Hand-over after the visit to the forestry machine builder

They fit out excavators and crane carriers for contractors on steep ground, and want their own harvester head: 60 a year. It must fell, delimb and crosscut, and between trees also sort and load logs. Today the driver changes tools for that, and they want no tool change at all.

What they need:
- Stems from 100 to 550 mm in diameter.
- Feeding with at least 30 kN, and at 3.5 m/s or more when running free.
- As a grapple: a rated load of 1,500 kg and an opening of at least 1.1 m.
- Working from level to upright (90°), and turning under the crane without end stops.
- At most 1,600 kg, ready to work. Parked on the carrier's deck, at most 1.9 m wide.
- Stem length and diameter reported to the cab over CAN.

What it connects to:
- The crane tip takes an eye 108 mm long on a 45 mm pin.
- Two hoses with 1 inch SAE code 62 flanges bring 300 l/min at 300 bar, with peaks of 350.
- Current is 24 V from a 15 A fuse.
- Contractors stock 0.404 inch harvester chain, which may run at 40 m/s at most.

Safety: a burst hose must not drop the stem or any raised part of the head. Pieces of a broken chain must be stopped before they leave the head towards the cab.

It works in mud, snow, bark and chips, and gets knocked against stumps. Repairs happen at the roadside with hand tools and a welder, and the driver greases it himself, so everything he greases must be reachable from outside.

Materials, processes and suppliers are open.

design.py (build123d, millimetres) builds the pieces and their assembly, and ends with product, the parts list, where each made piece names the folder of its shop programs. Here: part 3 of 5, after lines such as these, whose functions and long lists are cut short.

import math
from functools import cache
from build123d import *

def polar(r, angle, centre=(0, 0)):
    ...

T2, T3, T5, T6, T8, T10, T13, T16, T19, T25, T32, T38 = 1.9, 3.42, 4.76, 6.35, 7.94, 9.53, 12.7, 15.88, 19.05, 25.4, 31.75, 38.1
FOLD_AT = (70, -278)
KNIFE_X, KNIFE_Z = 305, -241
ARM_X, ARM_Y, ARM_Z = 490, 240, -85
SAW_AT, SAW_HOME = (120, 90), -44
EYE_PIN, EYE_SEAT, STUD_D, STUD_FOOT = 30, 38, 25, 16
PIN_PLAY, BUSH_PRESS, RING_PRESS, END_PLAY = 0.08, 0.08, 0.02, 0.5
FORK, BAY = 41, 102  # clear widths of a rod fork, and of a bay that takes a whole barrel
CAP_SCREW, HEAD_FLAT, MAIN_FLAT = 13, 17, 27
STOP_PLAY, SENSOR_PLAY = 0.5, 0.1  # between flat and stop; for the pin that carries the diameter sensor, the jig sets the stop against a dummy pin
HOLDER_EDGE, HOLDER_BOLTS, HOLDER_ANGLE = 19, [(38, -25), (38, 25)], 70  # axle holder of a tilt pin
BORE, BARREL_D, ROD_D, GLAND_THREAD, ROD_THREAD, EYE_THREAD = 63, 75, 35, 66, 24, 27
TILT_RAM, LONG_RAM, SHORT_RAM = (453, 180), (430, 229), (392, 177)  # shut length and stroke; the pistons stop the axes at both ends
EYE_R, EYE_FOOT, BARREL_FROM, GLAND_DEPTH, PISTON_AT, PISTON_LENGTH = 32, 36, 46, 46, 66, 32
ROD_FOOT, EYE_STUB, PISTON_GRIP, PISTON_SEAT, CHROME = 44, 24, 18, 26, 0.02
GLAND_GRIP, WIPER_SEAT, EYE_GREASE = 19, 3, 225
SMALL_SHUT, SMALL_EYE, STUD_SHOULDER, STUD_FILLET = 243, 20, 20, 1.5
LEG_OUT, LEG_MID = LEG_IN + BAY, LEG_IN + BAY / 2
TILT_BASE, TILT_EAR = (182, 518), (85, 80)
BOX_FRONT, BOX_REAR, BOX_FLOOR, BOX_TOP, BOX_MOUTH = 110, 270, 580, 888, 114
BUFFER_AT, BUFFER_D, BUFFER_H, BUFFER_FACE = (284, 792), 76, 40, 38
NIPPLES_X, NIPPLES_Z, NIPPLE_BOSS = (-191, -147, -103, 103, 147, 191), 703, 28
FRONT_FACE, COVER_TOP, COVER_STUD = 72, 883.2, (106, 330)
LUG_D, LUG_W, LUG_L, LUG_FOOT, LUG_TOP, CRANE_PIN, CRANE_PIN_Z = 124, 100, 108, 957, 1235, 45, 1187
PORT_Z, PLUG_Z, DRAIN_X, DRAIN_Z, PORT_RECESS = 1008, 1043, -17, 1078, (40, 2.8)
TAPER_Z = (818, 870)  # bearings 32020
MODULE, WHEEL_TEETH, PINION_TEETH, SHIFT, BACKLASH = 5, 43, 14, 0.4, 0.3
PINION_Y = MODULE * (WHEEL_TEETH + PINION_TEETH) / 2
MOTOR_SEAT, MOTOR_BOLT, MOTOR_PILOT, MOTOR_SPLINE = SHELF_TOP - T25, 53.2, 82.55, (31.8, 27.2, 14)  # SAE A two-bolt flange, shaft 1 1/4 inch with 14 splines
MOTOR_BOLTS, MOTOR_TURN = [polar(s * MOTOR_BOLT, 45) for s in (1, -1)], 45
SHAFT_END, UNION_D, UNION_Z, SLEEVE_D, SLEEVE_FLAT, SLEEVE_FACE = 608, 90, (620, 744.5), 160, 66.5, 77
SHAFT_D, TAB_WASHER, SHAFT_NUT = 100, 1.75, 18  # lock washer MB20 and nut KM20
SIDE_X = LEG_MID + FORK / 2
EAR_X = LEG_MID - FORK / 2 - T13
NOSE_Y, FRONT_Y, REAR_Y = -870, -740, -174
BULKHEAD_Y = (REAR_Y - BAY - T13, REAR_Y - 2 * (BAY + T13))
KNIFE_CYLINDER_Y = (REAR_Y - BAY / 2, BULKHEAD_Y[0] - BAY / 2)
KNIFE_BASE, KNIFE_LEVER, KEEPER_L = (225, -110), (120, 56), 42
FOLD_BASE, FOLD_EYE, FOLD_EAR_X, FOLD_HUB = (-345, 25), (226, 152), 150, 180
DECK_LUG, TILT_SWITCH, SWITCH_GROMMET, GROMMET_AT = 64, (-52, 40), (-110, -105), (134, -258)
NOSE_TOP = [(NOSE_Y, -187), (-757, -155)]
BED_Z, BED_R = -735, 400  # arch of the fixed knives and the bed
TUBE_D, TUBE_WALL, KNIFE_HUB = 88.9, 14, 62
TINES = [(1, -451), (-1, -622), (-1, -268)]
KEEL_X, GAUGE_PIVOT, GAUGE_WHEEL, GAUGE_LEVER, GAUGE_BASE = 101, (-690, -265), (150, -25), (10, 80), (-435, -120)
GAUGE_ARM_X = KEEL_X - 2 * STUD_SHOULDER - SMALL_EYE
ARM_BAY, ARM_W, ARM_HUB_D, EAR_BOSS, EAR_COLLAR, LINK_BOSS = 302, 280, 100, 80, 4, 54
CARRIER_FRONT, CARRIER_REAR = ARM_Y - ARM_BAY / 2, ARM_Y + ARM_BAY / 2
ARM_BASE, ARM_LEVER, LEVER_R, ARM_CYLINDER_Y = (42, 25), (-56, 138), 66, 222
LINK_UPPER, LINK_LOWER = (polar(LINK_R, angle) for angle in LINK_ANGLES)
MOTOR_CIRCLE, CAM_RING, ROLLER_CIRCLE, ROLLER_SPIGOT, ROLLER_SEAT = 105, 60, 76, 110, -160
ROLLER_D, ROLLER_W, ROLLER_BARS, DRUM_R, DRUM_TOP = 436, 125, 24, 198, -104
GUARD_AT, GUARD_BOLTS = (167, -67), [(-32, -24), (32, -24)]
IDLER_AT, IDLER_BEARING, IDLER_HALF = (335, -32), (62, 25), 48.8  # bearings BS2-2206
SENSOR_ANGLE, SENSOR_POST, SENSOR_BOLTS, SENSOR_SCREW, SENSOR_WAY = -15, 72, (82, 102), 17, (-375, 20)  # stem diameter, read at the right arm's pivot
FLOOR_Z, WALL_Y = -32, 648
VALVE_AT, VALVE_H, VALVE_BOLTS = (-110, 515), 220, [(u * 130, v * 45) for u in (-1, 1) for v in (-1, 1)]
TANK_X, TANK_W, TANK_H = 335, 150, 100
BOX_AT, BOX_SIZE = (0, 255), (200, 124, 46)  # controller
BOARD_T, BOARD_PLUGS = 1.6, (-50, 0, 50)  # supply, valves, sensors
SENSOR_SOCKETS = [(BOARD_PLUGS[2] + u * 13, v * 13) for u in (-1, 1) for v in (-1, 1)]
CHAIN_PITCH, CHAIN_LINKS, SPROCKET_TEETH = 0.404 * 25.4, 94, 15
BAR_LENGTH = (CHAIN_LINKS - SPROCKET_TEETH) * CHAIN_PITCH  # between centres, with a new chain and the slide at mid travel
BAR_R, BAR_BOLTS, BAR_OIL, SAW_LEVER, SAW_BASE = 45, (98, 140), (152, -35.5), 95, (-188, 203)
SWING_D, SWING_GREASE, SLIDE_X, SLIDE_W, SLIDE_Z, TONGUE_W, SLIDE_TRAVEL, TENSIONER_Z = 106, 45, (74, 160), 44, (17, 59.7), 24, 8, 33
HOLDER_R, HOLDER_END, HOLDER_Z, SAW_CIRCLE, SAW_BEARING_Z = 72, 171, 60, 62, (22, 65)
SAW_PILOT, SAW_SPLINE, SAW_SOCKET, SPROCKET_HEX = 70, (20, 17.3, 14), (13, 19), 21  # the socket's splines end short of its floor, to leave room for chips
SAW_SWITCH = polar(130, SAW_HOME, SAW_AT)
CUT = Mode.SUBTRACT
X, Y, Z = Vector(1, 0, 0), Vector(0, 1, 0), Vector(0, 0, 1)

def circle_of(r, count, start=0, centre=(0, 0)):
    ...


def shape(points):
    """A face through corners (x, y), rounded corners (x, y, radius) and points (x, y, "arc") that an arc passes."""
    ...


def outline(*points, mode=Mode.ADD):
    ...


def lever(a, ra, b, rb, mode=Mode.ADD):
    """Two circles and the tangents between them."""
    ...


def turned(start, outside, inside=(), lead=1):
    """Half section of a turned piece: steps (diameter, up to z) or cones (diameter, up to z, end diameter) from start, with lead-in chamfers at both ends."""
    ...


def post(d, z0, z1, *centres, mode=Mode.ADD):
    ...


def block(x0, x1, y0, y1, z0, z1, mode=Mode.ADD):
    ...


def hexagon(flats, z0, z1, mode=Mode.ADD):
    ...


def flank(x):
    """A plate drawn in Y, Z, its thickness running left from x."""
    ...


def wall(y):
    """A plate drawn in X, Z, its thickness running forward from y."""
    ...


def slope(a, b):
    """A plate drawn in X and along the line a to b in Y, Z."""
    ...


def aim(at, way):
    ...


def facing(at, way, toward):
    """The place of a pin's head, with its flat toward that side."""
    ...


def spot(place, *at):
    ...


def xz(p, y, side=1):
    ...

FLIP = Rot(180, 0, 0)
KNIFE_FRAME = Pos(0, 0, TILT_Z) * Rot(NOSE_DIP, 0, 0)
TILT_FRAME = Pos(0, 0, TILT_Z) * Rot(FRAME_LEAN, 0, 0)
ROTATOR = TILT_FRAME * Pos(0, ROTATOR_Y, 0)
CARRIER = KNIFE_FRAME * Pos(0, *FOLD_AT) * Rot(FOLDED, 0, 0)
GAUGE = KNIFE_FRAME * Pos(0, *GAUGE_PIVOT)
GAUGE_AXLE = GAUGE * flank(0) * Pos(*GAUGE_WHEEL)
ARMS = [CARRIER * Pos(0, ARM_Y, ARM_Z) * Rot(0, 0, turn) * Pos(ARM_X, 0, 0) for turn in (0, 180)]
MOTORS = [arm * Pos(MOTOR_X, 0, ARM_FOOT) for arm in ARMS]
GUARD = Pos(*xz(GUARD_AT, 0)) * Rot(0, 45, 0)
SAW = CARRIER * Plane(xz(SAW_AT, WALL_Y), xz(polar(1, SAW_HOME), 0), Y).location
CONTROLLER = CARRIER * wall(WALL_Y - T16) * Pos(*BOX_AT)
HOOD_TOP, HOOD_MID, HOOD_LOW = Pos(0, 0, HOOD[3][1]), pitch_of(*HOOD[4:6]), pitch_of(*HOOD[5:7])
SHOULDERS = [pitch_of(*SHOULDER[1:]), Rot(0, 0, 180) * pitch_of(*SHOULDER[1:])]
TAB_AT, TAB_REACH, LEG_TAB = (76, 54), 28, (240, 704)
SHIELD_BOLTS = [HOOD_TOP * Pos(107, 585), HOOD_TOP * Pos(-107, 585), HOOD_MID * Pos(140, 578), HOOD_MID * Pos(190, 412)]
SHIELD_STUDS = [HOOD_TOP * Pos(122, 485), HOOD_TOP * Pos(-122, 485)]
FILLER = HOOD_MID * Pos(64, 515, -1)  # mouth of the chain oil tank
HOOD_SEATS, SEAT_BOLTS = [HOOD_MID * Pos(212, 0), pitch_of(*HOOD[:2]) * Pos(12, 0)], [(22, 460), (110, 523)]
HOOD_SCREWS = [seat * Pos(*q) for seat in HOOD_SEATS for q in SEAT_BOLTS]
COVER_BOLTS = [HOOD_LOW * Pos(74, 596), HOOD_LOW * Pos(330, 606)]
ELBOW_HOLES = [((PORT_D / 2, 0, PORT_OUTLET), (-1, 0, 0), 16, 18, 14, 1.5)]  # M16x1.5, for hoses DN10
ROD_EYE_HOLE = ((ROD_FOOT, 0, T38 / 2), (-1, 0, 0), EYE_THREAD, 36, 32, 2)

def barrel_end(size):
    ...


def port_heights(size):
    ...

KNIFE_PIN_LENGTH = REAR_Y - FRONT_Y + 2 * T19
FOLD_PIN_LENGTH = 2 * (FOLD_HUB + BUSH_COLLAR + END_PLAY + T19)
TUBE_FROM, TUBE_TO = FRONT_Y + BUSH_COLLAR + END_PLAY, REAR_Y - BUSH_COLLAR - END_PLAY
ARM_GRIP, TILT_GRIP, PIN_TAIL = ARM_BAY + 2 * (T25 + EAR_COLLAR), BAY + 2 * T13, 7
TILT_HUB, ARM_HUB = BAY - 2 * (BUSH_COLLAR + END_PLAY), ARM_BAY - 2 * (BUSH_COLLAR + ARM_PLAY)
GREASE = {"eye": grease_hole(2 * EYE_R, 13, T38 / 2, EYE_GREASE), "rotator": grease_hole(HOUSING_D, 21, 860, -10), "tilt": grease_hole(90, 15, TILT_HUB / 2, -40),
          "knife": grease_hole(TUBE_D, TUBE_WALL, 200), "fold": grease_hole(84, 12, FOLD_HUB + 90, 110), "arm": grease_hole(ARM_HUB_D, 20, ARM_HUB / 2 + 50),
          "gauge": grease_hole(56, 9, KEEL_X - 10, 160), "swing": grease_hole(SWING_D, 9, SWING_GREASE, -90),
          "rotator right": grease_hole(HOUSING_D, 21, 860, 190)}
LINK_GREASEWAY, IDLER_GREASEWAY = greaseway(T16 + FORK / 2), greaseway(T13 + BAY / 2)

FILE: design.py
@cache
def make_sprocket():
    with BuildPart() as p:
        # The drive links run between its rims, in pockets that are left off
        post(2 * BAR_R, 1, 4.3)
        post(2 * BAR_R - 12.2, 1, 10)
        post(2 * BAR_R, 6.5, 10)
        post(33, 0, 12)
        hexagon(SPROCKET_HEX + 0.08, 0, 12, CUT)
    return p.part


@cache
def make_saw_bar():
    with BuildPart() as p:
        r = BAR_R - 0.1
        with BuildSketch():
            outline((62, -30), (130, -r), (BAR_LENGTH, -r), (BAR_LENGTH + r, 0, "arc"), (BAR_LENGTH, r), (130, r), (62, 30))
            lever((BAR_BOLTS[0] - 12, 0), 6.2, (BAR_BOLTS[1] + 12, 0), 6.2, CUT)
            lever((BAR_OIL[0] - SLIDE_TRAVEL, BAR_OIL[1]), 3.5, (BAR_OIL[0] + SLIDE_TRAVEL, BAR_OIL[1]), 3.5, CUT)
        extrude(amount=T6)
        with BuildSketch(Plane.XY.offset(T6 / 2)):
            chain_track(-7, 1)
        extrude(amount=1.1, both=True, mode=CUT)
    return p.part


def chain_track(inner, outer):
    lever((0, 0), BAR_R + outer, (BAR_LENGTH, 0), BAR_R + outer)
    lever((0, 0), BAR_R + inner, (BAR_LENGTH, 0), BAR_R + inner, CUT)


@cache
def make_saw_chain():
    with BuildPart() as p:
        with BuildSketch():
            chain_track(0, 8)
            for s in (1, -1):  # cutters, at every fourth pitch of 0.404 inch
                with Locations(*[(20 + 41 * k, s * (BAR_R + 7)) for k in range(20)]):
                    outline((-9 * s, 0), (7 * s, 0), (9 * s, 6 * s), (-9 * s, 4 * s))
        extrude(amount=4.3, both=True)
        with BuildSketch():
            chain_track(-6, 1)  # drive links
        extrude(amount=1, both=True)
    return p.part


@cache
def make_chain_tensioner():
    with BuildPart() as p:
        hexagon(19, -6, 0)
        post(22, 0, 28.5)
        post(12.1, -6, 26, mode=CUT)
    return p.part


@cache
def make_tensioner_plunger():
    with BuildPart() as p:
        post(8, -7.8, 0)
        post(12, 0, 37)  # 10 of its 20 stroke are left each way
    return p.part


def small_eye():
    half = SMALL_EYE / 2 - 0.1
    add(Rot(0, 90, 0) * Solid.revolve(turned(-half, [(44, half)], [(STUD_D, half)], 1.6), 360, Axis.Z))


@cache
def make_small_barrel():
    with BuildPart() as p:
        post(48, 25, SMALL_SHUT - 34)
        block(-8, 8, -12, 12, 16, 25)
        small_eye()
        post(22.1, 34, SMALL_SHUT, mode=CUT)
    return p.part


@cache
def make_small_rod():
    with BuildPart() as p:
        post(22, 36 - SMALL_SHUT, -25)
        post(16, -25, -16)
        small_eye()
    return p.part


@cache
def make_valve_bank():
    with BuildPart() as p:
        block(-159, 159, -59, 59, 0, VALVE_H - 1)
        for x in range(-144, 145, 32):  # nine spool sections and the pressure section, each with two solenoids
            block(x - 15.5, x + 15.5, -60, 60, 0, VALVE_H)
            with Locations((x, 80, 45), (x, 80, 95)):
                Cylinder(15, 44, rotation=(90, 0, 0))
        post(12, 0, 24, *VALVE_BOLTS, mode=CUT)
        post(22, VALVE_H - 12, VALVE_H, (-20, 0), mode=CUT)
    return p.part


@cache
def make_lashing_point():
    with BuildPart() as p:
        with BuildSketch(Plane.YZ):
            outline((-20, 0), (20, 0), (16, 30, 12), (-16, 30, 12))
        extrude(amount=16, both=True)
        with BuildSketch(Plane.XY.offset(7)):
            lever((0, -18), 28, (0, -52), 28)
            lever((0, -18), 15, (0, -52), 15, CUT)
        link = extrude(amount=13, mode=Mode.PRIVATE).solid()
        add(link.fillet(6, link.edges().filter_by(Plane.XY)))
    return p.part


@cache
def make_accumulator():
    with BuildPart() as p:
        revolve(Plane.XZ * shape([(0, -8), (11, -8), (11, 0), (18, 0), (18, 14), (45, 24, 20), (45, 100, 30), (0, 100)]))
    return p.part


@cache
def make_oil_pump():
    with BuildPart() as p:
        post(22, -8, 0)
        hexagon(36, 0, 14)
        post(42, 14, 62)
        post(8, -85, -8)
    return p.part


@cache
def make_filler_plug():
    with BuildPart() as p:
        post(22, -12, 0)
        hexagon(27, 0, 10)
    return p.part


@cache
def make_diameter_sensor():
    with BuildPart() as p:
        post(46, 0, 6)
        post(22, 6, 15)
        post(5.3, 0, 6, (0, SENSOR_SCREW), (0, -SENSOR_SCREW), mode=CUT)
    return p.part


@cache
def make_sensor_magnet():
    with BuildPart() as p:
        hexagon(19, 0, 6)
        post(8, -6, 0)
    return p.part


@cache
def make_proximity_switch():
    with BuildPart() as p:
        post(18, 0, 30)
    return p.part


@cache
def make_encoder():
    with BuildPart() as p:
        post(45, -10, 0)
        post(36, -15, -10)
        post(52, 0, 16)
    return p.part


@cache
def make_grommet():
    with BuildPart() as p:
        revolve(turned(-T19 - 2, [(16.4, 0), (22, 3)], [(9.6, 3)], 0.5))
    return p.part


@cache
def make_socket(d):
    """A sealed panel socket with its plug screwed on."""
    with BuildPart() as p:
        post(d, -6, 0)
        hexagon(d + 3, 0, 5)
        post(d + 1, 5, 18)
        post(0.75 * d, 18, 30)
    return p.part


# ---------------------------------------------------------------- places of cylinders, pins and bushes

def ram(frame, base, eye, pin_way):
    """Places of a cylinder's base and of its rod eye: Z along the rod, X along the pins."""
    way = Vector(eye) - Vector(base)
    return [frame * Plane(at, pin_way, way).location for at in (base, eye)]


def plus(a, b):
    return a[0] + b[0], a[1] + b[1]


def ends(place, length):
    """Both ends of a hub or pin, Z outward."""
    return [place * FLIP, place * Pos(0, 0, length)]


def under(place, grip):
    """The circlip's place on a headed pin."""
    return place * Pos(0, 0, -grip - END_PLAY - 0.05) * FLIP


def mouth(hole):
    """The place of what is screwed into a drilling, Z outward."""
    return aim(hole[0], -Vector(hole[1]))


K, T, R, F = KNIFE_FRAME, TILT_FRAME, ROTATOR, CARRIER
SIDES = (1, -1)
KNIFE_EYE, ARM_EYE = plus((KNIFE_X, KNIFE_Z), KNIFE_LEVER), plus((ARM_X, ARM_Z), ARM_LEVER)
LINK_ENDS = [xz(plus((ARM_X, ARM_Z), q), ARM_Y - ARM_W / 2, s) for s, q in zip(SIDES, (LINK_UPPER, LINK_LOWER))]
LINK_Y = ARM_Y - ARM_W / 2 + T16 + FORK / 2
RAMS = [*[ram(T, (s * LEG_MID, *TILT_BASE), spot(T.inverse() * K, s * LEG_MID, *TILT_EAR), -X) for s in SIDES],
        *[ram(K, xz(KNIFE_BASE, y, -s), xz(KNIFE_EYE, y, s), Y * -s) for s, y in zip(SIDES, KNIFE_CYLINDER_Y)],
        ram(K, (0, *FOLD_BASE), spot(K.inverse() * F, 0, *FOLD_EYE), X),
        *[ram(F, xz(ARM_BASE, ARM_CYLINDER_Y, s), xz(ARM_EYE, ARM_CYLINDER_Y, s), Y * -s) for s in SIDES]]
RAM_SIZES = [TILT_RAM] * 2 + [LONG_RAM] * 3 + [SHORT_RAM] * 2
BARRELS = [base for base, _ in RAMS]
RODS = [eye * Pos(0, 0, -shut) for (_, eye), (shut, _) in zip(RAMS, RAM_SIZES)]
GLANDS = [base * Pos(0, 0, barrel_end(size)) for base, size in zip(BARRELS, RAM_SIZES)]
EYES = [place * Plane((0, 0, 0), Z, X).location for place in BARRELS + [eye * FLIP for _, eye in RAMS]]
ELBOW_TURNS = [(195, 170), (165, 190), (-35, -175), (25, 100), (20, -145), (-60, -130), (60, 130)]
ELBOWS = [base * Plane((0, BARREL_D / 2, z), Z, Y).location * Rot(0, 0, turn)
          for base, size, turns in zip(BARRELS, RAM_SIZES, ELBOW_TURNS) for z, turn in zip(port_heights(size), turns)]
STUD_MID = STUD_SHOULDER + SMALL_EYE / 2
SAW_EYE = polar(-SAW_LEVER, SAW_HOME, SAW_AT)
SMALL_RAMS = [ram(K, (GAUGE_ARM_X + STUD_MID, *GAUGE_BASE), (GAUGE_ARM_X + STUD_MID, *plus(GAUGE_PIVOT, GAUGE_LEVER)), X),
              ram(F, xz(SAW_BASE, WALL_Y + STUD_MID), xz(SAW_EYE, WALL_Y + STUD_MID), Y)]
STUDS = [K * aim((GAUGE_ARM_X, *GAUGE_BASE), X), GAUGE * aim((GAUGE_ARM_X, *GAUGE_LEVER), X),
         F * aim(xz(SAW_BASE, WALL_Y), Y), F * aim(xz(SAW_EYE, WALL_Y + HOLDER_Z), -Y)]

TUBES = [K * Plane((s * KNIFE_X, TUBE_FROM, KNIFE_Z), X * s, Y).location for s in SIDES]
TUBE_ENDS = [end for tube in TUBES for end in ends(tube, TUBE_TO - TUBE_FROM)]
LEVERS = [K * Pos(s * KNIFE_X, y, KNIFE_Z) * Rot(0, 0, 90 - 90 * s) * wall(0) for s, y in zip(SIDES, KNIFE_CYLINDER_Y)]
KEEPERS = [K * Plane(xz(KNIFE_EYE, y - FORK / 2 - T16, s), -Vector(xz(KNIFE_LEVER, 0, s)), -Y).location for s, y in zip(SIDES, KNIFE_CYLINDER_Y)]
TINE_PLACES = [K * Pos(s * KNIFE_X, y, KNIFE_Z) * Rot(0, 0, 90 + 90 * s) * wall(0) for s, y in TINES]
GUSSETS = [place * Rot(0, 0, 184) * Pos(0, TUBE_D / 2) * Rot(0, 90 * s, 0) * Pos(T32 / 2, 0, -T10 / 2) for place in TINE_PLACES for s in SIDES][:5]
TILT_HUBS = [K * flank(s * LEG_MID - TILT_HUB / 2) for s in SIDES]
FOLD_AXIS = K * Pos(0, *FOLD_AT)
ARM_HUBS = [F * Plane((s * ARM_X, ARM_Y - ARM_HUB / 2, ARM_Z), X * s, Y).location for s in SIDES]
GAUGE_HUB = GAUGE * flank(END_PLAY - KEEL_X)
SHELF = R * Pos(0, PINION_Y, MOTOR_SEAT) * Rot(0, 0, MOTOR_TURN)
MAIN_BUSHES = [*[e for hub_at in TILT_HUBS for e in ends(hub_at, TILT_HUB)], *TUBE_ENDS, *ends(FOLD_AXIS * flank(-FOLD_HUB), 2 * FOLD_HUB),
               *[e for hub_at in ARM_HUBS for e in ends(hub_at, ARM_HUB)]]
EYE_BUSHES = [*EYES, *[GAUGE * flank(s * (KEEL_X - FORK / 2)) for s in SIDES], *[F * aim((x, LINK_Y, z), Y) for x, _, z in LINK_ENDS]]
KNIFE_PINS = [K * wall(REAR_Y + T19) * Pos(s * KNIFE_X, KNIFE_Z) for s in SIDES]
FOLD_PIN = FOLD_AXIS * flank(-FOLD_PIN_LENGTH / 2)
PIN_CAPS = [*[e for place in KNIFE_PINS for e in ends(place, KNIFE_PIN_LENGTH)], *ends(FOLD_PIN, FOLD_PIN_LENGTH)]
LOCKED_CAPS = (1, 3, 4)
TILT_PINS = [T * facing((s * (LEG_OUT + T13), 0, 0), X * s, (0, *polar(1, HOLDER_ANGLE))) for s in SIDES]
HOLDERS = [q * Pos(0, 0, -TILT_GRIP) * FLIP for q in TILT_PINS]
ARM_PINS = [F * facing((s * ARM_X, CARRIER_FRONT - T25 - EAR_COLLAR, ARM_Z), -Y, X * -s) for s in SIDES]
BASE_PINS = [*[T * facing((s * (LEG_OUT + T13), *TILT_BASE), X * s, Z) for s in SIDES], K * facing(xz(KNIFE_BASE, BULKHEAD_Y[1]), -Y, -X),
             K * facing((BAY / 2 + T13, *FOLD_BASE), X, Y), *[F * facing(xz(ARM_BASE, ARM_CYLINDER_Y - BAY / 2 - T13, s), -Y, Z) for s in SIDES]]
IDLER_PIN = F * flank(BAY / 2 + T13) * Pos(*IDLER_AT)
IDLER_ENDS = [F * aim((s * IDLER_HALF, *IDLER_AT), X * s) for s in SIDES]
ROD_PINS = [*[K * facing((s * (SIDE_X + 2 * T10), *TILT_EAR), X * s, -Vector(0, *TILT_EAR)) for s in SIDES], F * facing((FORK / 2 + T16, *FOLD_EYE), X, -Y),
            *[F * facing(xz(ARM_EYE, ARM_CYLINDER_Y + FORK / 2 + T16, s), Y, -Vector(xz(ARM_LEVER, 0, s))) for s in SIDES]]
LONG_BASE_PIN = K * facing(xz(KNIFE_BASE, REAR_Y + T19, -1), Y, X)
GAUGE_PIN = GAUGE * facing((-KEEL_X - T10, 0, 0), -X, Y)
LINK_PINS = [F * Plane(at, -Vector(xz(q, 0, s)), -Y).location for at, q, s in zip(LINK_ENDS, (LINK_UPPER, LINK_LOWER), SIDES)]
CLIPS_30 = [*[under(q, BAY + 2 * T13) for q in [*BASE_PINS, IDLER_PIN]], *[under(q, FORK + 2 * T16) for q in ROD_PINS], under(LONG_BASE_PIN, BAY + T13 + T19),
            under(GAUGE_PIN, 2 * (KEEL_X + T10)), *[under(q, FORK + 2 * T16) for q in LINK_PINS]]
FRAME_STOPS = [IDLER_PIN, *BASE_PINS, *ROD_PINS[:3], LONG_BASE_PIN, GAUGE_PIN,
               *[q * Pos(MAIN_FLAT - HEAD_FLAT, 0) for q in [ARM_PINS[0], ARM_PINS[1] * Pos(SENSOR_PLAY - STOP_PLAY, 0), *[PIN_CAPS[k] * Rot(0, 0, 90) for k in LOCKED_CAPS]]]]
TABS = [R * SHOULDERS[k] * Pos(TAB_AT[0], way * s * TAB_AT[1], T16) * Rot(0, 0, 90 - 90 * way * s) for way in (-1, 1) for k, s in enumerate(SIDES)]
TABS += [T * Plane((s * (LEG_OUT + T13), *LEG_TAB), Z * -s, X * s).location for s in SIDES]
COVER_NUT = T * Pos(*COVER_STUD, COVER_TOP + T3)  # a screw keeps this thread for a lifting eye clean
BUFFERS = [T * wall(BOX_FRONT) * Pos(s * BUFFER_AT[0], BUFFER_AT[1]) for s in SIDES]
BUFFER_SEAT = Pos(0, 0, BOX_FRONT - BUFFER_FACE - BUFFER_H)
NIPPLES = [T * wall(BOX_FRONT) * Pos(x, NIPPLES_Z) for x in NIPPLES_X]
PORTS = [R * Rot(0, 0, turn) * flank(LUG_W / 2) * Pos(0, PORT_Z) for turn in (0, 180)]
PLUG = R * wall(-LUG_L / 2) * Pos(0, PLUG_Z)
PINION, BRACKET = R * Pos(0, PINION_Y) * Rot(0, 0, 270 + 90 / PINION_TEETH), R * Pos(0, 0, TAPER_Z[0])
SENSOR = ARM_PINS[1] * Pos(0, 0, -ARM_GRIP - PIN_TAIL) * FLIP
MAGNET_ARM = F * facing((-ARM_X, ARM_Y + ARM_W / 2 + SENSOR_POST, ARM_Z), Y, xz(polar(1, SENSOR_ANGLE), 0, -1))
# Tilt switch and saw switch, where their nuts bear
SENSOR_SEATS = [K * aim((EAR_X, *TILT_SWITCH), -X), F * aim(xz(SAW_SWITCH, WALL_Y), Y)]
NOSE_BLOCK = K * slope(*NOSE_TOP) * Pos(0, 0, T8)
SKIRT = K * Plane((303, 0, -357), Y, (116, 0, -54.5)).location
GUARD_SCREWS = [arm * GUARD * aim((u, s * ARM_W / 2, w), Y * s) for arm in ARMS for s in SIDES for u, w in GUARD_BOLTS]
VALVES = F * Pos(*VALVE_AT, FLOOR_Z)
TANK = F * wall(WALL_Y - T16) * Pos(TANK_X, FLOOR_Z + TANK_H / 2)
LID = CONTROLLER * Pos(0, 0, BOX_SIZE[2])
SOCKETS = [LID * Pos(x, y, T5) for x, y in [*[(x, 0) for x in BOARD_PLUGS[:2]], *SENSOR_SOCKETS]]

LOADED_PORTS = (0, 2, 4, 6, 9, 10, 12)  # the base ports, but the raised feed unit hangs on the fold cylinder's rod side
BURST_VALVES = [ELBOWS[k] * mouth(ELBOW_HOLES[0]) for k in LOADED_PORTS]
EYE_POINTS = [q * Pos(0, 0, -T38 / 2) * mouth(GREASE["eye"]) for q in EYES]
# Grease points that a hand reaches. Lines from the two banks of nipples serve the others.
GREASE_POINTS = [*[EYE_POINTS[k] for k in (2, 3, 4, 7, 8, 9, 10, 12, 13)], GAUGE_HUB * mouth(GREASE["gauge"]), *[q * mouth(LINK_GREASEWAY[0]) for q in LINK_PINS],
                 *[q * mouth(GREASE[name]) for name, hubs in (("tilt", TILT_HUBS), ("knife", TUBES), ("arm", ARM_HUBS)) for q in hubs]]


def arched(y):
    return K * Plane((0, y, BED_Z), Z, -Y).location


# ---------------------------------------------------------------- pieces

RED, YELLOW, DARK = "#dc1f28 paint", "#eea722 paint", "#35302c paint"
S355, S235, WEAR, CRMO = "structural steel S355", "mild steel S235", "wear steel 450 HB", "alloy steel 42CrMo4"
MADE = [
    (S355, RED, "Leg plate, Inner leg plate, Leg web, Box floor, Box front, Box rear, Shoulder, Buffer post, Nipple boss, Motor shelf, Lug, Lug collar, "
                "Port flange, Rotator flange, Stop block, Rotator housing, Left side plate, Right side plate, Side doubler, Inner ear, Side rail, "
                "Front bearing plate, Rear bearing plate, Middle bulkhead, Front bulkhead, Keel, Bed, Bed rib, Fold ear, Fold bracket, Tilt hub, Fold hub, "
                "Nose plate, Nose doubler, Nose gusset, Nose top, Left cheek, Right cheek, Skirt, Deck lug, Keeper, Gauge anchor, Carrier front, "
                "Carrier doubler, Carrier rear, Carrier top, Carrier cheek, Carrier ear, Ear boss, Fold lug, Front anchor, Rear anchor, Idler bracket, Floor, Oil tank, "
                "Saw wall, Hood seat, Pin boss, Small stud, Pinion bracket, Filler neck, Shelf post"),
    (S235, RED, "Front cover, Rear cover, Cover tab, Deck, Hump, Hood, Hood back, Shield, Saw cover"),
    (S355, YELLOW, "Knife bracket, Knife tube, Knife hub, Knife lever, Tine gusset, Gauge arm, Gauge hub, Gauge housing, Arm hub, Arm front plate, "
                   "Arm rear plate, Arm lever, Arm ring, Motor plate, Arm web, Link cheek, Link boss, Swing ring, Bar holder, Chain catcher, Long barrel, "
                   "Tilt barrel, Short barrel, Cylinder cap, Cylinder eye, Rod eye, Cylinder port, Pin stop, Sensor block"),
    (S355, DARK, "Roller drum, Roller disc, Shot guard, Gauge shaft"),
    (S355, "zinc steel", "Pin cap, Locking cap, Axle holder, Bar clamp, Bar slide"),
    (S355, "steel", "Gauge spacer, Saw spacer, Cone spacer, Idler spacer"),
    (WEAR, YELLOW, "Centring link"),
    (WEAR, DARK, "Tine rib, Tine blade, Roller bar, Gauge wheel"),
    (CRMO, "zinc steel", "Tilt pin, Arm pin, Knife pin, Fold pin, Base pin, Rod pin, Long base pin, Gauge pin, Link pin, Idler pin"),
    (CRMO, RED, "Lever pin, Fixed knife, Rotator shaft"),
    (CRMO, "blackened steel", "Saw shaft"),
    ("case-hardening steel 16MnCr5", "blackened steel", "Rotator wheel, Pinion, Eye bush"),
    (CRMO, "chrome", "Tilt rod, Long rod, Short rod"),
    ("steel C45", "zinc steel", "Saw hub, Idler"),
    ("ductile iron", "zinc steel", "Union sleeve"),
    ("ductile iron", YELLOW, "Gland"),
    ("steel C45", "steel", "Piston"),
    ("phosphor bronze", "phosphor bronze", "Main bush, Pinion bush, Swing bush"),
    ("stainless steel 304", "stainless steel", "Hose guard, Magnet arm"),
    ("acetal (POM)", "#ece6cc plastic", "Nose block"),
    ("aluminium 6061-T6", "aluminium", "Controller box, Controller lid"),
    ("FR4", "green plastic", "Controller board")]
# Hexagon screws are of class 10.9, socket screws of 12.9, and O-rings in oil of 90 Shore. Screws in tapped holes, slotted nuts, pistons, rod eyes and glands are set with thread locker.
STANDARD = {"Cover washer": "ISO7089 M12", "Lug screw": "ISO4762 M12x25", "Lug seal": "ORING 26x2.5", "Lock nut": "ISO7040 M10", "Hood nut": "ISO4032 M12", "Cover nut": "ISO4032 M12",
            "Cover screw": "ISO4017 M12x20", "Buffer screw": "ISO4762 M12x30", "Port screw": "ISO4017 M12x20", "Small screw": "ISO4762 M5x16",
            "Shaft plug": "ISO4026 M16x16", "Flange screw": "ISO4762 M16x30", "Shelf screw": "ISO4762 M16x110", "Shield screw": "ISO4017 M12x25",
            "Rotator motor screw": "ISO4762 M12x30", "Skirt screw": "ISO4017 M10x20", "Block screw": "ISO4762 M10x30", "Deck screw": "ISO7380 M10x16",
            "Keeper screw": "ISO4017 M10x20", "Magnet": "MAGNET 6x3", "Hood screw": "ISO7380 M10x20", "Shield bolt": "ISO4017 M20x30",
            "Weld nut": "ISO4032 M20", "Valve screw": "ISO4017 M12x35", "Board screw": "ISO4762 M3x8", "Controller screw": "ISO4762 M6x60",
            "Guard screw": "ISO4017 M8x30", "Guard nut": "ISO7040 M8", "Feed motor screw": "ISO4762 M16x80", "Roller screw": "ISO4017 M16x35",
            "Saw motor screw": "ISO4762 M12x45", "Sensor screw": "ISO4017 M8x20", "Sprocket nut": "ISO7040 M20", "Bar screw": "ISO4017 M12x40",
            "Cap screw": "ISO4762 M10x25", "Gauge inner ring": "BEARING 6004", "Gauge outer ring": "BEARING 6004", "Saw inner ring": "BEARING 6205",
            "Saw outer ring": "BEARING 6205", "Gland seal": "ORING 58x3", "Core seal": "ORING 22x2", "Drain seal": "ORING 14x2",
            "Port seal": "ORING 33x3.5", "Lug bolt": "ISO4017 M10x12", "Holder screw": "ISO4017 M10x20"}


def thread(male, d, pitch, z0, z1, *centres):
    return [{"male": male, "d": d, "pitch": pitch, "from": [x, y, z0], "to": [x, y, z1]} for x, y in centres or [(0, 0)]]


def unit(name, grams, finish, threads=(), material="steel C45"):
    return {"bought": name, "grams": grams, "finish": finish, "material": material, "threads": list(threads)}


ORBITAL, RADIAL = "hydraulic orbital motor 315 cm3 240 bar, SAE A, splined shaft 1 1/4 inch", "hydraulic radial piston motor 820 cm3 350 bar"
AXIAL, SMALL = "hydraulic piston saw motor 19 cm3 350 bar, splined shaft", "hydraulic cylinder 40/22 x 145, 160 bar, eyes with dry bushes"
TAPER, SLIP_RING, TENSIONER = "taper roller bearing 32020 X", "slip ring 6 ways 24 V 20 A", "hydraulic threaded-body cylinder M22x1.5, 12 x 20"
SPHERICAL = "spherical roller bearing BS2-2206 30x62x25, sealed on its outer side"
PIECES = {name: {"folder": name.lower().replace(" ", "_"), "material": material, "finish": finish} for material, finish, names in MADE for name in names.split(", ")}
PIECES |= {name: {"bought": standard} for name, standard in STANDARD.items()}
PIECES |= {
    "Rear knife": PIECES["Fixed knife"] | {"finish": DARK}, "Frame stop": PIECES["Pin stop"] | {"finish": RED},
    "Buffer": unit("rubber buffer 76 x 40 with steel base", 330, "black rubber", material="rubber NR"),
    "Connector": unit("bulkhead connector 6 pole 24 V 20 A IP67 with cap", 320, "#cfd6da paint", material="aluminium A380"),
    "Fitting": unit("hose fitting with taper stud DIN 3852 C M22x1.5", 150, "zinc steel", thread(True, 22, 1.5, 3, -11)),
    "Main fitting": unit("hose fitting DN25 with sealed stud ISO 9974 M33x2", 420, "zinc steel", thread(True, 33, 2, 0, -15)),
    "Burst valve": unit("hose burst valve 350 bar 80 l/min with taper stud M16x1.5", 70, "zinc steel", thread(True, 16, 1.5, 0, -11)),
    "Union seal": unit("rotary union seal 90x101x4.2, polyurethane slipper with energiser, 400 bar", 7, "#2f7f86 plastic", material="TPU"),
    "Piston seal": unit("piston seal 63x52x4.2, polyurethane slipper with energiser, 400 bar", 5, "#2f7f86 plastic", material="TPU"),
    "Rod seal": unit("U-cup rod seal 35x43x6, polyurethane, 400 bar", 4, "#2f7f86 plastic", material="TPU"),
    "Back-up ring": unit("back-up ring 58.2x63x1.4, polyurethane", 1, "#2f7f86 plastic", material="TPU"),
    "Idler inner ring": unit(SPHERICAL, 130, "steel"), "Idler outer ring": unit(SPHERICAL, 210, "steel"),
    "Idler shim": unit("support ring DIN 988 30x42x2", 10, "steel"),
    "Tab washer": unit("lock washer MB20", 65, "steel", material="steel DC01"),
    "Flush nipple": unit("flush grease nipple DIN 3405 M8", 3, "zinc steel", thread(True, 8, 1.25, 1, -6)),
    "Rod wiper": unit("rod wiper 35x45x5 NBR, metal cased", 8, "black rubber", material="rubber NBR"),
    "Lid seal": unit("cord seal 2 mm NBR, endless, 555 long", 2, "black rubber", material="rubber NBR"),
    "Sensor nut": unit("sensor lock nut M18x1", 8, "nickel", thread(False, 18, 1, 0, 4)),
    "Grease nipple": unit("grease nipple DIN 71412 M8", 7, "zinc steel", thread(True, 8, 1.25, 0, -6)),
    "Lashing point": unit("weld-on lashing point 2 t", 500, RED, material=S355),
    "Taper cone": unit(TAPER, 1200, "steel"), "Taper cup": unit(TAPER, 700, "steel"),
    "Lip seal": unit("shaft seal DIN 3760 120x150x10 NBR", 90, "black rubber", material="rubber NBR"),
    "Block sleeve": unit("flanged compression limiter for M10, 10 long", 8, "zinc steel"),
    "Shaft key": unit("parallel key DIN 6885 B 28x16x45", 158, "steel"),
    "Shaft nut": unit("lock nut KM20 M100x2", 700, "steel", thread(False, SHAFT_D, 2, 0, SHAFT_NUT)),
    "Gauge nut": unit("slotted lock nut M20x1", 12, "steel", thread(False, 20, 1, 0, 6)),
    "Slip ring rotor": unit(SLIP_RING, 80, "black plastic", thread(True, 18, 2, 0, 12), "PA6"),
    "Slip ring case": unit(SLIP_RING, 260, "aluminium", thread(False, 5, 0.8, BOX_FLOOR - SHAFT_END, BOX_FLOOR - SHAFT_END + 12, (18, 0), (-18, 0)), "aluminium 6061-T6"),
    "Rotator motor": unit(ORBITAL, 6800, "black paint"), "Rotator motor shaft": unit(ORBITAL, 650, "steel"),
    "Feed motor": unit(RADIAL, 38000, "#1c1c1e paint"),
    "Feed motor shaft": unit(RADIAL, 11000, "#1c1c1e paint", thread(False, 16, 2, ROLLER_SEAT, -141, *circle_of(ROLLER_CIRCLE, 10))),
    "Saw motor": unit(AXIAL, 9000, "black paint"), "Saw motor shaft": unit(AXIAL, 120, "steel"),
    "Sprocket": unit("harvester drive sprocket 0.404 inch, 15 teeth", 420, "blackened steel"),
    "Saw bar": unit("harvester guide bar 850 mm, 0.404 inch, 2.0 gauge", 3300, "#9a9c98 paint"),
    "Saw chain": unit(f"harvester saw chain 0.404 inch, 2.0 gauge, {CHAIN_LINKS} links", 770, "steel"),
    "Chain tensioner": unit(TENSIONER, 60, "blackened steel", thread(True, 22, 1.5, 0, 28.5)),
    "Tensioner plunger": unit(TENSIONER, 35, "chrome", thread(True, 8, 1.25, 0, -7.8)),
    "Small barrel": unit(SMALL, 1700, "black paint"), "Small rod": unit(SMALL, 750, "chrome"),
    "Valve bank": unit("sectional valve bank, 9 spool sections with load-holding checks and a pressure section, 350 bar 300 l/min, solenoids 24 V 20 W, compensated saw section with a fixed stop at 140 l/min", 64000, "dark grey paint",
                       thread(False, 12, 1.75, 0, 24, *VALVE_BOLTS) + thread(False, 22, 1.5, VALVE_H, VALVE_H - 12, (-20, 0)), "cast iron"),
    "Accumulator": unit("diaphragm accumulator 0.32 l 350 bar, charged to 20 bar", 2000, "black paint", thread(True, 22, 1.5, 0, -8)),
    "Oil pump": unit("chain oil dosing pump, hydraulic, M22x1.5", 600, "zinc steel", thread(True, 22, 1.5, 0, -8)),
    "Filler plug": unit("breather filler plug M22x1.5", 70, "zinc steel", thread(True, 22, 1.5, 0, -12)),
    "Tilt switch": unit("inductive sensor M18x1 24 V IP67", 45, "nickel", thread(True, 18, 1, 0, 30)),
    "Diameter sensor": unit("touchless rotary angle sensor 24 V IP69K, 12 bits over 90 degrees", 45, "black plastic", material="PBT-GF30"),
    "Sensor magnet": unit("position magnet in a stainless screw M8", 14, "stainless steel", thread(True, 8, 1.25, 0, -6), "stainless steel 304"),
    "Saw switch": unit("inductive sensor M18x1 24 V IP67", 45, "nickel", thread(True, 18, 1, 0, 30)),
    "Encoder": unit("magnetic incremental encoder M45x1.5 24 V IP67", 190, "aluminium", thread(True, 45, 1.5, 0, -10), "aluminium 6061-T6"),
    "Grommet": unit("push-in cable grommet for a hole of 16, EPDM", 4, "black rubber", material="rubber EPDM"),
    "Power socket": unit("sealed panel connector M23 with plug and pigtail, thread M25x1.5, IP68", 70, "nickel", thread(True, 25, 1.5, 0, -6), "brass C360"),
    "Sensor socket": unit("sealed panel connector M12 with plug and pigtail, thread M16x1.5, IP68", 25, "nickel", thread(True, 16, 1.5, 0, -6), "brass C360")}
for name, size, grams in (("Union guide", "90x93x5.5", 7), ("Rod guide", "35x38x14.8", 8), ("Piston guide", "60x63x5.5", 5)):
    PIECES[name] = unit(f"split guide ring {size}, bronze-filled PTFE strip", grams, "#7a5a3a plastic", material="PTFE") | {"flexible": True}
for name, shaft, grams in (("Union circlip", 90, 38), ("Swing circlip", 80, 27), ("Main circlip", 50, 10), ("Pin circlip", 30, 4), ("Stud circlip", 25, 1.9)):
    PIECES[name] = unit(f"circlip DIN 471 {shaft}", grams, "zinc steel", material="spring steel") | {"flexible": True}
for name, size in (("Tilt", TILT_RAM), ("Long", LONG_RAM), ("Short", SHORT_RAM)):
    PIECES[f"{name} barrel"]["threads"] = thread(False, GLAND_THREAD, 1.5, barrel_end(size), barrel_end(size) - GLAND_GRIP)
    PIECES[f"{name} rod"]["threads"] = (thread(True, ROD_THREAD, 2, PISTON_AT + 0.5, PISTON_AT + PISTON_GRIP - 1.5)
                                        + thread(True, EYE_THREAD, 2, size[0] - ROD_FOOT + 4, size[0] - ROD_FOOT + EYE_STUB))
PIECES["Gland"]["threads"] = thread(True, GLAND_THREAD, 1.5, -GLAND_GRIP, -3)
PIECES["Piston"]["threads"] = thread(False, ROD_THREAD, 2, 0, PISTON_GRIP)
PIECES["Rod eye"]["threads"] = [{"male": False, "d": EYE_THREAD, "pitch": 2, "from": ROD_EYE_HOLE[0], "to": (EYE_SEAT / 2, 0, T38 / 2)}]

# ---------------------------------------------------------------- bodies, joins and order of assembly

BODIES, JOINS = {"lug": []}, []
HERE = Location()
HANDS = ("left", "right")
CYLINDERS = ["left tilt", "right tilt", "left knife", "right knife", "fold", "left arm", "right arm"]


def n(name, first=1, last=None):
    return [f"{name}-{k}" for k in range(first, (last or first) + 1)]


def nth(name, k, count):
    """The k-th set of count copies."""
    return n(name, k * count + 1, (k + 1) * count)


def way_of(place, way=Z):
    return list((Vector(spot(place, *way)) - Vector(spot(place))).normalized())


def comes(place, way, travel):
    """A straight way in, or a list of moves from the place outward."""
    if isinstance(way, list):
        return {"path": [[v * move.length for v in way_of(place, move)] for move in way]}
    return {"from": way_of(place, way), "travel": travel}


def join(how, *pairs):
    JOINS.extend([a, b, how] for a, b in pairs)


def put(body, copies, place=HERE, way=Z, travel=150, **joined):
    """One step. Each keyword is a kind of join, and names what all the copies are joined to."""
    copies = copies.split(", ") if isinstance(copies, str) else copies
    BODIES.setdefault(body, []).extend(copies)
    for how, partners in joined.items():
        join(how, *[(copy, partner) for copy in copies for partner in partners.split(", ")])
    return {"put": copies, **comes(place, way, travel)}


def together(*steps):
    """The fixed and the moving part of a bought unit."""
    return steps[0] | {"put": [copy for step in steps for copy in step["put"]]}


def each(body, copies, places, travel=60, **joined):
    return [put(body, [copy], place, Z, travel, **joined) for copy, place in zip(copies, places)]


def group(name, steps, place=HERE, way=Z, travel=600, **more):
    return [{"group": name, "steps": steps}, {"put": ["@" + name], **comes(place, way, travel), **more}]


def pinned(body, copy, clip, place, length, way=None):
    first = put(body, copy, place, Z, length + 15) if way is None else put(body, copy, place, way)
    return [first, put(body, clip, place, -Z, 12, clamp=first["put"][0])]


def bushed(body, numbers, *hubs):
    return [put(body, n("Main bush", k), MAIN_BUSHES[k - 1], Z, 60, press=seat) for k, seat in zip(numbers, hubs)]


def capped(body, k):
    place, way = (K, [Y * -4, X * (120 * k - 240), Z * -300]) if k in (1, 3) else (PIN_CAPS[k], Z)  # into the nose from below
    cap = n("Locking cap", LOCKED_CAPS.index(k) + 1) if k in LOCKED_CAPS else n("Pin cap", k // 2 + 1)
    return [put(body, cap, place, way, 30), put(body, nth("Cap screw", k, 2), place, [Y * -26, *way] if k in (1, 3) else way, 40)]


def greased(body, *places):
    return [put(body, n("Flush nipple", k), q, Z, 15) for k, q in enumerate(GREASE_POINTS, 1) if any(q is place for place in places)]


def boss(body, k, plate):
    return put(body, n("Pin boss", k), BARRELS[(k - 1) // 2], X * (-1) ** k, 30, weld=plate)


def stop(body, k, plate):
    """Welds on the stop that lies against the flat of a pin's head or cap."""
    return put(body, n("Frame stop", k), FRAME_STOPS[k - 1], Z, 10, weld=plate)


def bearings(name, fixed, turning, place, housing):
    """Two sealed ball bearings. The spacer between their inner rings takes the force of the press and of the shaft's nut."""
    first, second = (together(put(fixed, n(f"{name} outer ring", k), place, Z * s, 60, press=housing), put(turning, n(f"{name} inner ring", k), press=f"{name} shaft-1"))
                     for k, s in ((1, -1), (2, 1)))
    return [first, put(turning, f"{name} spacer-1", place, Z, 60), second]


def barrel_and_rod(k):
    return [f"Tilt {part}-{k + 1}" if k < 2 else f"Long {part}-{k - 1}" if k < 5 else f"Short {part}-{k - 4}" for part in ("barrel", "rod")]


def cylinder(k, place, way, travel):
    """Builds cylinder k aside, and brings it."""
    name, at, (tube, bar), j = CYLINDERS[k], BARRELS[k], barrel_and_rod(k), k + 1
    outer, inner = f"{name} barrel", f"{name} rod"
    gland = [put(outer, n("Gland", j)), put(outer, n("Rod guide", j), at, -Z, 40), put(outer, n("Rod seal", j), at, Z, 30), put(outer, n("Back-up ring", j), at, -Z, 30),
             put(outer, n("Gland seal", j), at, -Z, 30), put(outer, n("Rod wiper", j), at, Z, 30, press=f"Gland-{j}")]
    eye = [put(inner, n("Rod eye", j)), put(inner, n("Eye bush", j + 7), at, X, 60, press=f"Rod eye-{j}"), *greased(inner, EYE_POINTS[k + 7])]
    piston = [put(inner, n("Piston", j)), put(inner, n("Piston seal", j), at, -Z, 30), *[put(inner, [ring], at, Z * s, 20) for ring, s in zip(nth("Piston guide", k, 2), (-1, 1))]]
    plunger = [put(inner, bar), *group(f"{name} rod eye", eye, at, Z, 40), *group(f"{name} gland", gland, at, -Z, 400), put(inner, n("Core seal", j), at, -Z, 40),
               *group(f"{name} piston", piston, at, -Z, 50)]
    return group(f"{name} cylinder", [
        put(outer, tube), put(outer, n("Cylinder cap", j), at, -Z, 30, weld=tube), put(outer, n("Cylinder eye", j), at, -Z, weld=f"Cylinder cap-{j}"),
        put(outer, nth("Cylinder port", k, 2), at, Y, 30, weld=tube), put(outer, n("Eye bush", j), at, X, 80, press=f"Cylinder eye-{j}"),
        put(outer, n("Burst valve", j), BURST_VALVES[k], Z, 15), *greased(outer, EYE_POINTS[k]), *group(f"{name} plunger", plunger, at, Z, 340)], place, way, travel)


def small_cylinder(k, name, place):
    return together(put(f"{name} barrel", n("Small barrel", k), place, Z, 60), put(f"{name} rod", n("Small rod", k)))


def knife_arm(k):
    b, tube = f"{HANDS[k]} knife", f"Knife tube-{k + 1}"
    ribs, levers = [[1], [3, 2]][k], nth("Knife lever", k, 2)
    steps = [put(b, tube), *[put(b, n("Knife hub", 2 * k + j + 1), TUBE_ENDS[2 * k + j], Z, 120, weld=tube) for j in (0, 1)]]
    for copy in [*n("Tine rib", 3)[:k], *levers[::-1 if k == 0 else 1], f"Tine rib-{ribs[-1]}"]:
        steps.append(put(b, copy, K, -Y, 600, weld="Knife hub-2" if copy == "Knife lever-2" else tube))
    for j in ribs:
        steps += [put(b, [gusset], GUSSETS[int(gusset[-1]) - 1], X + Y, 80, weld=f"Tine rib-{j}, {tube}") for gusset in n("Tine gusset", 2 * j - 1, min(2 * j, 5))]
        steps.append(put(b, n("Tine blade", j), K, Y if j == 3 else -Y, 130, weld=f"Tine rib-{j}"))
    steps += bushed(b, (5 + 2 * k, 6 + 2 * k), *nth("Knife hub", k, 2)) + greased(b, GREASE_POINTS[14 + k])
    return {"group": b, "steps": steps}


def knife_arms():
    """The arms stand in a cradle with their tines crossed, and go in together."""
    steps = [knife_arm(0), knife_arm(1), {"put": [f"@{hand} knife" for hand in HANDS], **comes(K, -Z - X * 0.5, 450)}]
    for k, hand in enumerate(HANDS):
        b = f"{hand} knife"
        keeper = [put(b, n("Lever pin", k + 1)), put(b, n("Keeper", k + 1), KEEPERS[k], Z, 30, weld=f"Lever pin-{k + 1}")]
        steps += [put("knife frame", n("Knife pin", k + 1), K, Y, 640), *capped("knife frame", 2 * k), *capped("knife frame", 2 * k + 1),
                  *group(f"{hand} lever pin", keeper, KEEPERS[k], Z, 90), put(b, n("Keeper screw", k + 1), KEEPERS[k], Z, 30)]
    return steps


def knife_frame():
    b, front, rear, middle, fore = "knife frame", "Front bearing plate-1", "Rear bearing plate-1", "Middle bulkhead-1", "Front bulkhead-1"
    sides = ["Left side plate-1", "Right side plate-1"]
    steps = [put(b, "Bed-1"), put(b, rear, K, weld="Bed-1"), boss(b, 6, rear), stop(b, 11, rear), put(b, middle, K, weld="Bed-1"), boss(b, 5, middle), boss(b, 7, middle),
             put(b, fore, K, weld="Bed-1"), boss(b, 8, fore), stop(b, 4, fore), put(b, front, K, weld="Bed-1"), stop(b, 15, front), stop(b, 16, front),
             put(b, n("Keel", 1, 2), K, weld=f"{front}, {fore}, Bed-1"), stop(b, 12, "Keel-2"),
             put(b, n("Bed rib", 1, 2), K, weld=f"{rear}, {middle}, Bed-1"), put(b, n("Bed rib", 3, 4), K, weld=f"{middle}, {fore}, Bed-1"),
             put(b, "Gauge anchor-1", K, weld=fore), put(b, "Small stud-1", K, X, 30, weld="Gauge anchor-1"),
             put(b, n("Fold bracket", 1, 2), K, weld=f"{middle}, {fore}, {rear}"), boss(b, 9, "Fold bracket-1"), boss(b, 10, "Fold bracket-2"), stop(b, 5, "Fold bracket-1"),
             put(b, n("Fold ear", 1, 2), K, Y, weld=rear), put(b, "Fold hub-1", K, X, 400, weld="Fold ear-1, Fold ear-2, Fold bracket-1, Fold bracket-2"),
             put(b, n("Knife bracket", 1, 2), K, -Z, weld=rear),
             put(b, "Rear knife-1", K, -Z, weld=", ".join(n("Knife bracket", 1, 2) + n("Fold ear", 1, 2) + n("Fold bracket", 1, 2)))]
    for k, (s, side) in enumerate(zip(SIDES, sides), 1):
        steps += [put(b, n("Inner ear", k), K, weld=rear), put(b, side, K, X * s, weld=f"{rear}, {middle}, {fore}"),
                  put(b, n("Side rail", k), K, weld=f"{side}, Inner ear-{k}"), put(b, n("Side doubler", k), K, X * s, weld=side), stop(b, 7 + k, f"Side doubler-{k}"),
                  put(b, n("Tilt hub", k), K, X * s, weld=f"Side doubler-{k}, Inner ear-{k}"),
                  put(b, n("Deck lug", k), K, X * -s, 60, weld=side), put(b, n("Deck lug", k + 2), K, weld=f"Inner ear-{k}")]
    steps += [put(b, "Skirt-1", K, X, weld=front), put(b, "Left cheek-1", K, X, weld=f"{front}, {sides[0]}"), put(b, "Right cheek-1", K, -X, weld=f"{front}, {sides[1]}"),
              put(b, "Nose plate-1", K, weld="Left cheek-1, Right cheek-1"), put(b, "Nose top-1", K, weld="Nose plate-1, Left cheek-1, Right cheek-1"),
              put(b, "Nose doubler-1", K, -Y, weld="Nose plate-1"), put(b, "Fixed knife-1", K, -Z, weld="Nose plate-1, Nose doubler-1"),
              put(b, "Nose gusset-1", K, weld="Nose doubler-1"), put(b, n("Lashing point", 1, 2), K, -Y, weld="Nose plate-1"),
              *bushed(b, (1, 2, 3, 4, 9, 10), *["Tilt hub-1"] * 2, *["Tilt hub-2"] * 2, *["Fold hub-1"] * 2),
              put(b, "Nose block-1", NOSE_BLOCK), put(b, n("Block sleeve", 1, 2), NOSE_BLOCK, Z, 40), put(b, n("Block screw", 1, 2), NOSE_BLOCK, Z, 50),
              put(b, n("Lock nut", 2, 3), NOSE_BLOCK, -Z, 20), put(b, "Tilt switch-1", K, -X, 50), put(b, "Sensor nut-1", K, -X, 20),
              put(b, "Grommet-1", K, Y, 30, press=rear), put(b, "Grommet-2", K, -X, 30, press="Inner ear-1"), *greased(b, *GREASE_POINTS[12:14])]
    g, w = "gauge arm", "gauge wheel"
    wheel = [put(w, "Gauge shaft-1"), put(w, "Gauge wheel-1", K, -X, 30, weld="Gauge shaft-1"), put(w, "Magnet-1", K, X, 20, glue="Gauge shaft-1")]
    gauge = [put(g, "Gauge arm-1"), put(g, "Gauge hub-1, Gauge housing-1, Small stud-2", K, X, weld="Gauge arm-1"),
             *[put(g, n("Eye bush", k), K, X * s, 60, press="Gauge hub-1") for k, s in zip((15, 16), SIDES)],
             *bearings("Gauge", g, w, GAUGE_AXLE, "Gauge housing-1"), *greased(g, GREASE_POINTS[9]),
             *group("measuring wheel", wheel, K, -X, 80), put(w, "Gauge nut-1", K, X, 40), put(g, "Encoder-1", K, X, 40)]
    return [*steps, *group("measuring unit", gauge, K, Z, 300), *pinned(b, "Gauge pin-1", "Pin circlip-14", GAUGE_PIN, 225),
            small_cylinder(1, "gauge", STUDS[0]), put(b, "Stud circlip-1", K, X, 20, clamp="Small stud-1"), put(g, "Stud circlip-2", K, X, 20, clamp="Small stud-2"),
            *cylinder(2, BARRELS[2], Z, 700), *pinned(b, "Long base pin-1", "Pin circlip-13", LONG_BASE_PIN, 140),
            *cylinder(3, BARRELS[3], Z, 700), *pinned(b, "Base pin-3", "Pin circlip-3", BASE_PINS[2], 135), *knife_arms(),
            put(b, "Skirt screw-1", SKIRT, Z, 40), put(b, "Lock nut-1", SKIRT, [Z * -20, Y * -300]), *cylinder(4, K, Z, 200), *pinned(b, "Base pin-4", "Pin circlip-4", BASE_PINS[3], 135)]


def roller_arm(k):
    b, r, j, at, out = f"{HANDS[k]} arm", f"{HANDS[k]} roller", k + 1, MOTORS[k], X * SIDES[k]
    centre, plates = f"Arm hub-{j}", f"Arm front plate-{j}, Arm rear plate-{j}"
    roller = [put(r, n("Roller drum", j)), put(r, n("Roller disc", j), at, weld=f"Roller drum-{j}"), put(r, nth("Roller bar", k, ROLLER_BARS), at, weld=f"Roller drum-{j}")]
    steps = [put(b, centre), *[put(b, [copy], ARMS[k], Y * s, 220, weld=centre) for copy, s in zip(nth("Arm lever", k, 2), (-1, 1))], put(b, n("Link cheek", j), F, -Y, weld=centre),
             put(b, n("Arm front plate", j), F, -Y, weld=centre), put(b, n("Arm rear plate", j), F, Y, weld=centre), put(b, n("Pin stop", j), F, -Y, weld=f"Arm front plate-{j}"),
             put(b, n("Pin stop", j + 2), F, Y, 10, weld=f"Arm lever-{j + 1}"), *[put(b, "Sensor block-1", F, Y, 30, weld="Arm rear plate-2") for _ in range(k)],
             put(b, n("Arm web", j), at, -Z, 200, weld=", ".join([centre, f"Arm rear plate-{j}", *nth("Arm lever", k, 2)])),
             put(b, n("Motor plate", j), at, -Z, weld=f"{plates}, Arm web-{j}"),
             put(b, n("Arm ring", j), at, X, weld=f"{plates}, Motor plate-{j}"), *bushed(b, (11 + 2 * k, 12 + 2 * k), centre, centre), *greased(b, GREASE_POINTS[16 + k]),
             put(b, n("Hose guard", j), ARMS[k] * GUARD), *each(b, nth("Guard screw", k, 4), GUARD_SCREWS[4 * k:]),
             *each(b, nth("Guard nut", k, 4), [q * FLIP for q in GUARD_SCREWS[4 * k:]], 20),
             together(put(b, n("Feed motor", j), at, -Z, 200), put(r, n("Feed motor shaft", j))), put(b, nth("Feed motor screw", k, 6), at, -Z, 80),
             *group(r, roller, at, -Z, 150), put(r, nth("Roller screw", k, 10), at, -Z, 120),
             *cylinder(5 + k, F, -out, 200), *pinned(b, n("Rod pin", 4 + k), n("Pin circlip", 11 + k), ROD_PINS[3 + k], 75)]
    link = [put(b, n("Link pin", j), F, -Y, 90), put(b, n("Pin circlip", 14 + j), F, [Y * 8, out * -80], clamp=f"Link pin-{j}"), *greased(b, GREASE_POINTS[10 + k])]
    if k == 0:
        steps += [*group("link", [put("link", "Centring link-1"), put("link", n("Link boss", 1, 2), F, Y, 60, weld="Centring link-1"),
                                  *[put("link", n("Eye bush", 16 + i), F, Y, 60, press=f"Link boss-{i}") for i in (1, 2)]], F, Z, 150), *link]
    return [*group(b, steps, F, out, 1300), *pinned("carrier", n("Arm pin", j), n("Main circlip", j), ARM_PINS[k], 360),
            *pinned("carrier", n("Base pin", 4 + j), n("Pin circlip", 4 + j), BASE_PINS[4 + k], 135), *link * k]


def carrier():
    b, front, rear, top, back = "carrier", "Carrier front-1", "Carrier rear-1", "Carrier top-1", "Saw wall-1"
    idler = [put("idler", "Idler-1")]
    for k, end in enumerate(IDLER_ENDS, 1):
        idler += [together(put("idler", n("Idler outer ring", k), end, Z, 40, press="Idler-1"), put(b, n("Idler inner ring", k))), put(b, n("Idler shim", k), end, Z, 10)]
    idler.insert(3, put(b, "Idler spacer-1", IDLER_ENDS[1], Z, 80))
    steps = [put(b, top), put(b, "Front anchor-1", F, -Z, weld=top), boss(b, 11, "Front anchor-1"), boss(b, 14, "Front anchor-1"), stop(b, 6, "Front anchor-1"), stop(b, 7, "Front anchor-1"),
             put(b, "Rear anchor-1", F, -Z, weld=top), boss(b, 12, "Rear anchor-1"), boss(b, 13, "Rear anchor-1"),
             put(b, f"{front}, {rear}", F, -Z, weld=top), put(b, "Carrier doubler-1", F, -Z, weld=front),
             put(b, n("Fold lug", 1, 2), F, weld=top), stop(b, 10, "Fold lug-1"), put(b, n("Idler bracket", 1, 2), F, -Z, weld=rear), stop(b, 1, "Idler bracket-1"),
             *[put(b, n("Carrier cheek", k), F, X * s, weld=rear) for k, s in enumerate(SIDES, 1)],
             put(b, n("Carrier ear", 1, 2), F, weld=f"{front}, {top}"), put(b, n("Ear boss", 1, 2), F, -Y, weld=front), put(b, n("Ear boss", 3, 4) + n("Floor"), F, Y, weld=rear),
             stop(b, 13, "Ear boss-1"), stop(b, 14, "Ear boss-2"), stop(b, 17, "Carrier ear-2"),
             put(b, "Oil tank-1", F, weld=f"{rear}, Floor-1"), put(b, "Filler neck-1", F, weld="Oil tank-1"), put(b, back, F, Y, weld="Floor-1, Oil tank-1"),
             *[put(b, n("Hood seat", k), F * seat, weld=back) for k, seat in enumerate(HOOD_SEATS, 1)], put(b, "Small stud-3, Shot guard-1", F, Y, weld=back),
             put(b, "Grommet-3", F, Y, 30, press=rear), *group("idler", idler, F, -Z, 150),
             *pinned(b, "Idler pin-1", "Pin circlip-7", IDLER_PIN, 135), *roller_arm(0), *roller_arm(1),
             put(b, "Diameter sensor-1", SENSOR, Z, 30), put(b, n("Small screw", 7, 8), SENSOR, Z, 30),
             *group("magnet arm", [put("right arm", "Magnet arm-1"), put("right arm", "Sensor magnet-1", MAGNET_ARM, -Z, 15)], MAGNET_ARM, Z, 30),
             put("right arm", n("Sensor screw", 1, 2), MAGNET_ARM, Z, 30)]
    s, c = "saw", "sprocket"
    spindle = [put(b, "Saw hub-1"), *bearings("Saw", b, c, SAW, "Saw hub-1"), put(c, "Saw shaft-1", SAW, -Z, 140)]
    drive = together(put(b, "Saw motor-1", F, [Y * -40, Z * 400]), put(c, "Saw motor shaft-1"))
    screws = [put(b, n("Saw motor screw", k), SAW, [Z * -50, Vector(at) * 0.4, Y * -400]) for k, at in enumerate(circle_of(SAW_CIRCLE, 4, 45), 1)]
    slide = [put("bar", "Bar slide-1"), together(put("bar", "Chain tensioner-1", SAW, -X, 40), put(s, "Tensioner plunger-1"))]
    holder = [put(s, "Bar holder-1"), put(s, "Swing ring-1, Small stud-4", SAW, -Z, weld="Bar holder-1"), put(s, "Chain catcher-1", SAW, weld="Bar holder-1"),
              put(s, "Swing bush-1", SAW, press="Swing ring-1"), *group("bar slide", slide, SAW, [X * SLIDE_TRAVEL, Z * -70])]
    box = [put(b, "Controller box-1"), put(b, "Controller board-1", LID, Z, 50), put(b, n("Board screw", 1, 4), LID, Z, 50), put(b, "Lid seal-1", LID, Z, 30),
           put(b, "Controller lid-1", LID, Z, 30), put(b, n("Power socket", 1, 2) + n("Sensor socket", 1, 4), LID, Z, 30)]
    hood = [put(b, "Hood-1"), *each(b, n("Weld nut", 1, 2) + n("Hood nut", 1, 6), [F * q * FLIP for q in SHIELD_STUDS + SHIELD_BOLTS + COVER_BOLTS], 30, weld="Hood-1"),
            put(b, n("Nipple boss", 7, 12), F, -Z, 30, weld="Hood-1"), put(b, "Hood back-1", F, Y, weld="Hood-1")]
    return [*steps, *group("saw spindle", spindle, SAW, Z, 100), drive, *screws,
            put(b, "Saw switch-1", SAW, Z, 80), put(b, "Sensor nut-2", SAW, Z, 30),
            small_cylinder(2, "saw", SAW), put(b, "Stud circlip-3", SAW, Z, 20, clamp="Small stud-3"), *group("bar holder", holder, SAW, Z, 120),
            put(s, "Stud circlip-4", SAW, -Z, 8, clamp="Small stud-4"), put(b, "Swing circlip-1", SAW, Z, 60, clamp="Saw hub-1"), put(c, "Sprocket-1", SAW, Z, 60), put(c, "Sprocket nut-1", SAW, Z, 40),
            *[put("bar", copy, SAW, Z, 60) for copy in ("Bar clamp-1", "Saw bar-1")],
            put("bar", "Saw chain-1", SAW) | {"in_place": "wound"},  # a closed loop, laid on with the slide run back
            put("bar", "Bar clamp-2", SAW, Z, 60), put("bar", n("Bar screw", 1, 2), SAW, Z, 60), put(b, "Oil pump-1", F, Z, 120), put(b, "Valve bank-1", F, Z, 400),
            put(b, n("Valve screw", 1, 4), F, -Z, 50), *group("controller", box, LID, Z, 60), put(b, n("Controller screw", 1, 4), LID, Z, 70), put(b, "Accumulator-1", F, Z, 40),
            *group("hood", hood, F, Y, 500), *each(b, n("Hood screw", 1, 4), [F * q for q in HOOD_SCREWS]), put(b, n("Grease nipple", 7, 12), F, Z, 30),
            put(b, "Saw cover-1", F * HOOD_LOW), put(b, n("Shield screw", 5, 6), F * HOOD_LOW, Z, 40), put(b, "Shield-1", F, Z, 300),
            *each(b, n("Shield screw", 1, 4), [F * q for q in SHIELD_BOLTS]), *each(b, n("Shield bolt", 1, 2), [F * q for q in SHIELD_STUDS]), put(b, "Filler plug-1", F * FILLER, Z, 40)]
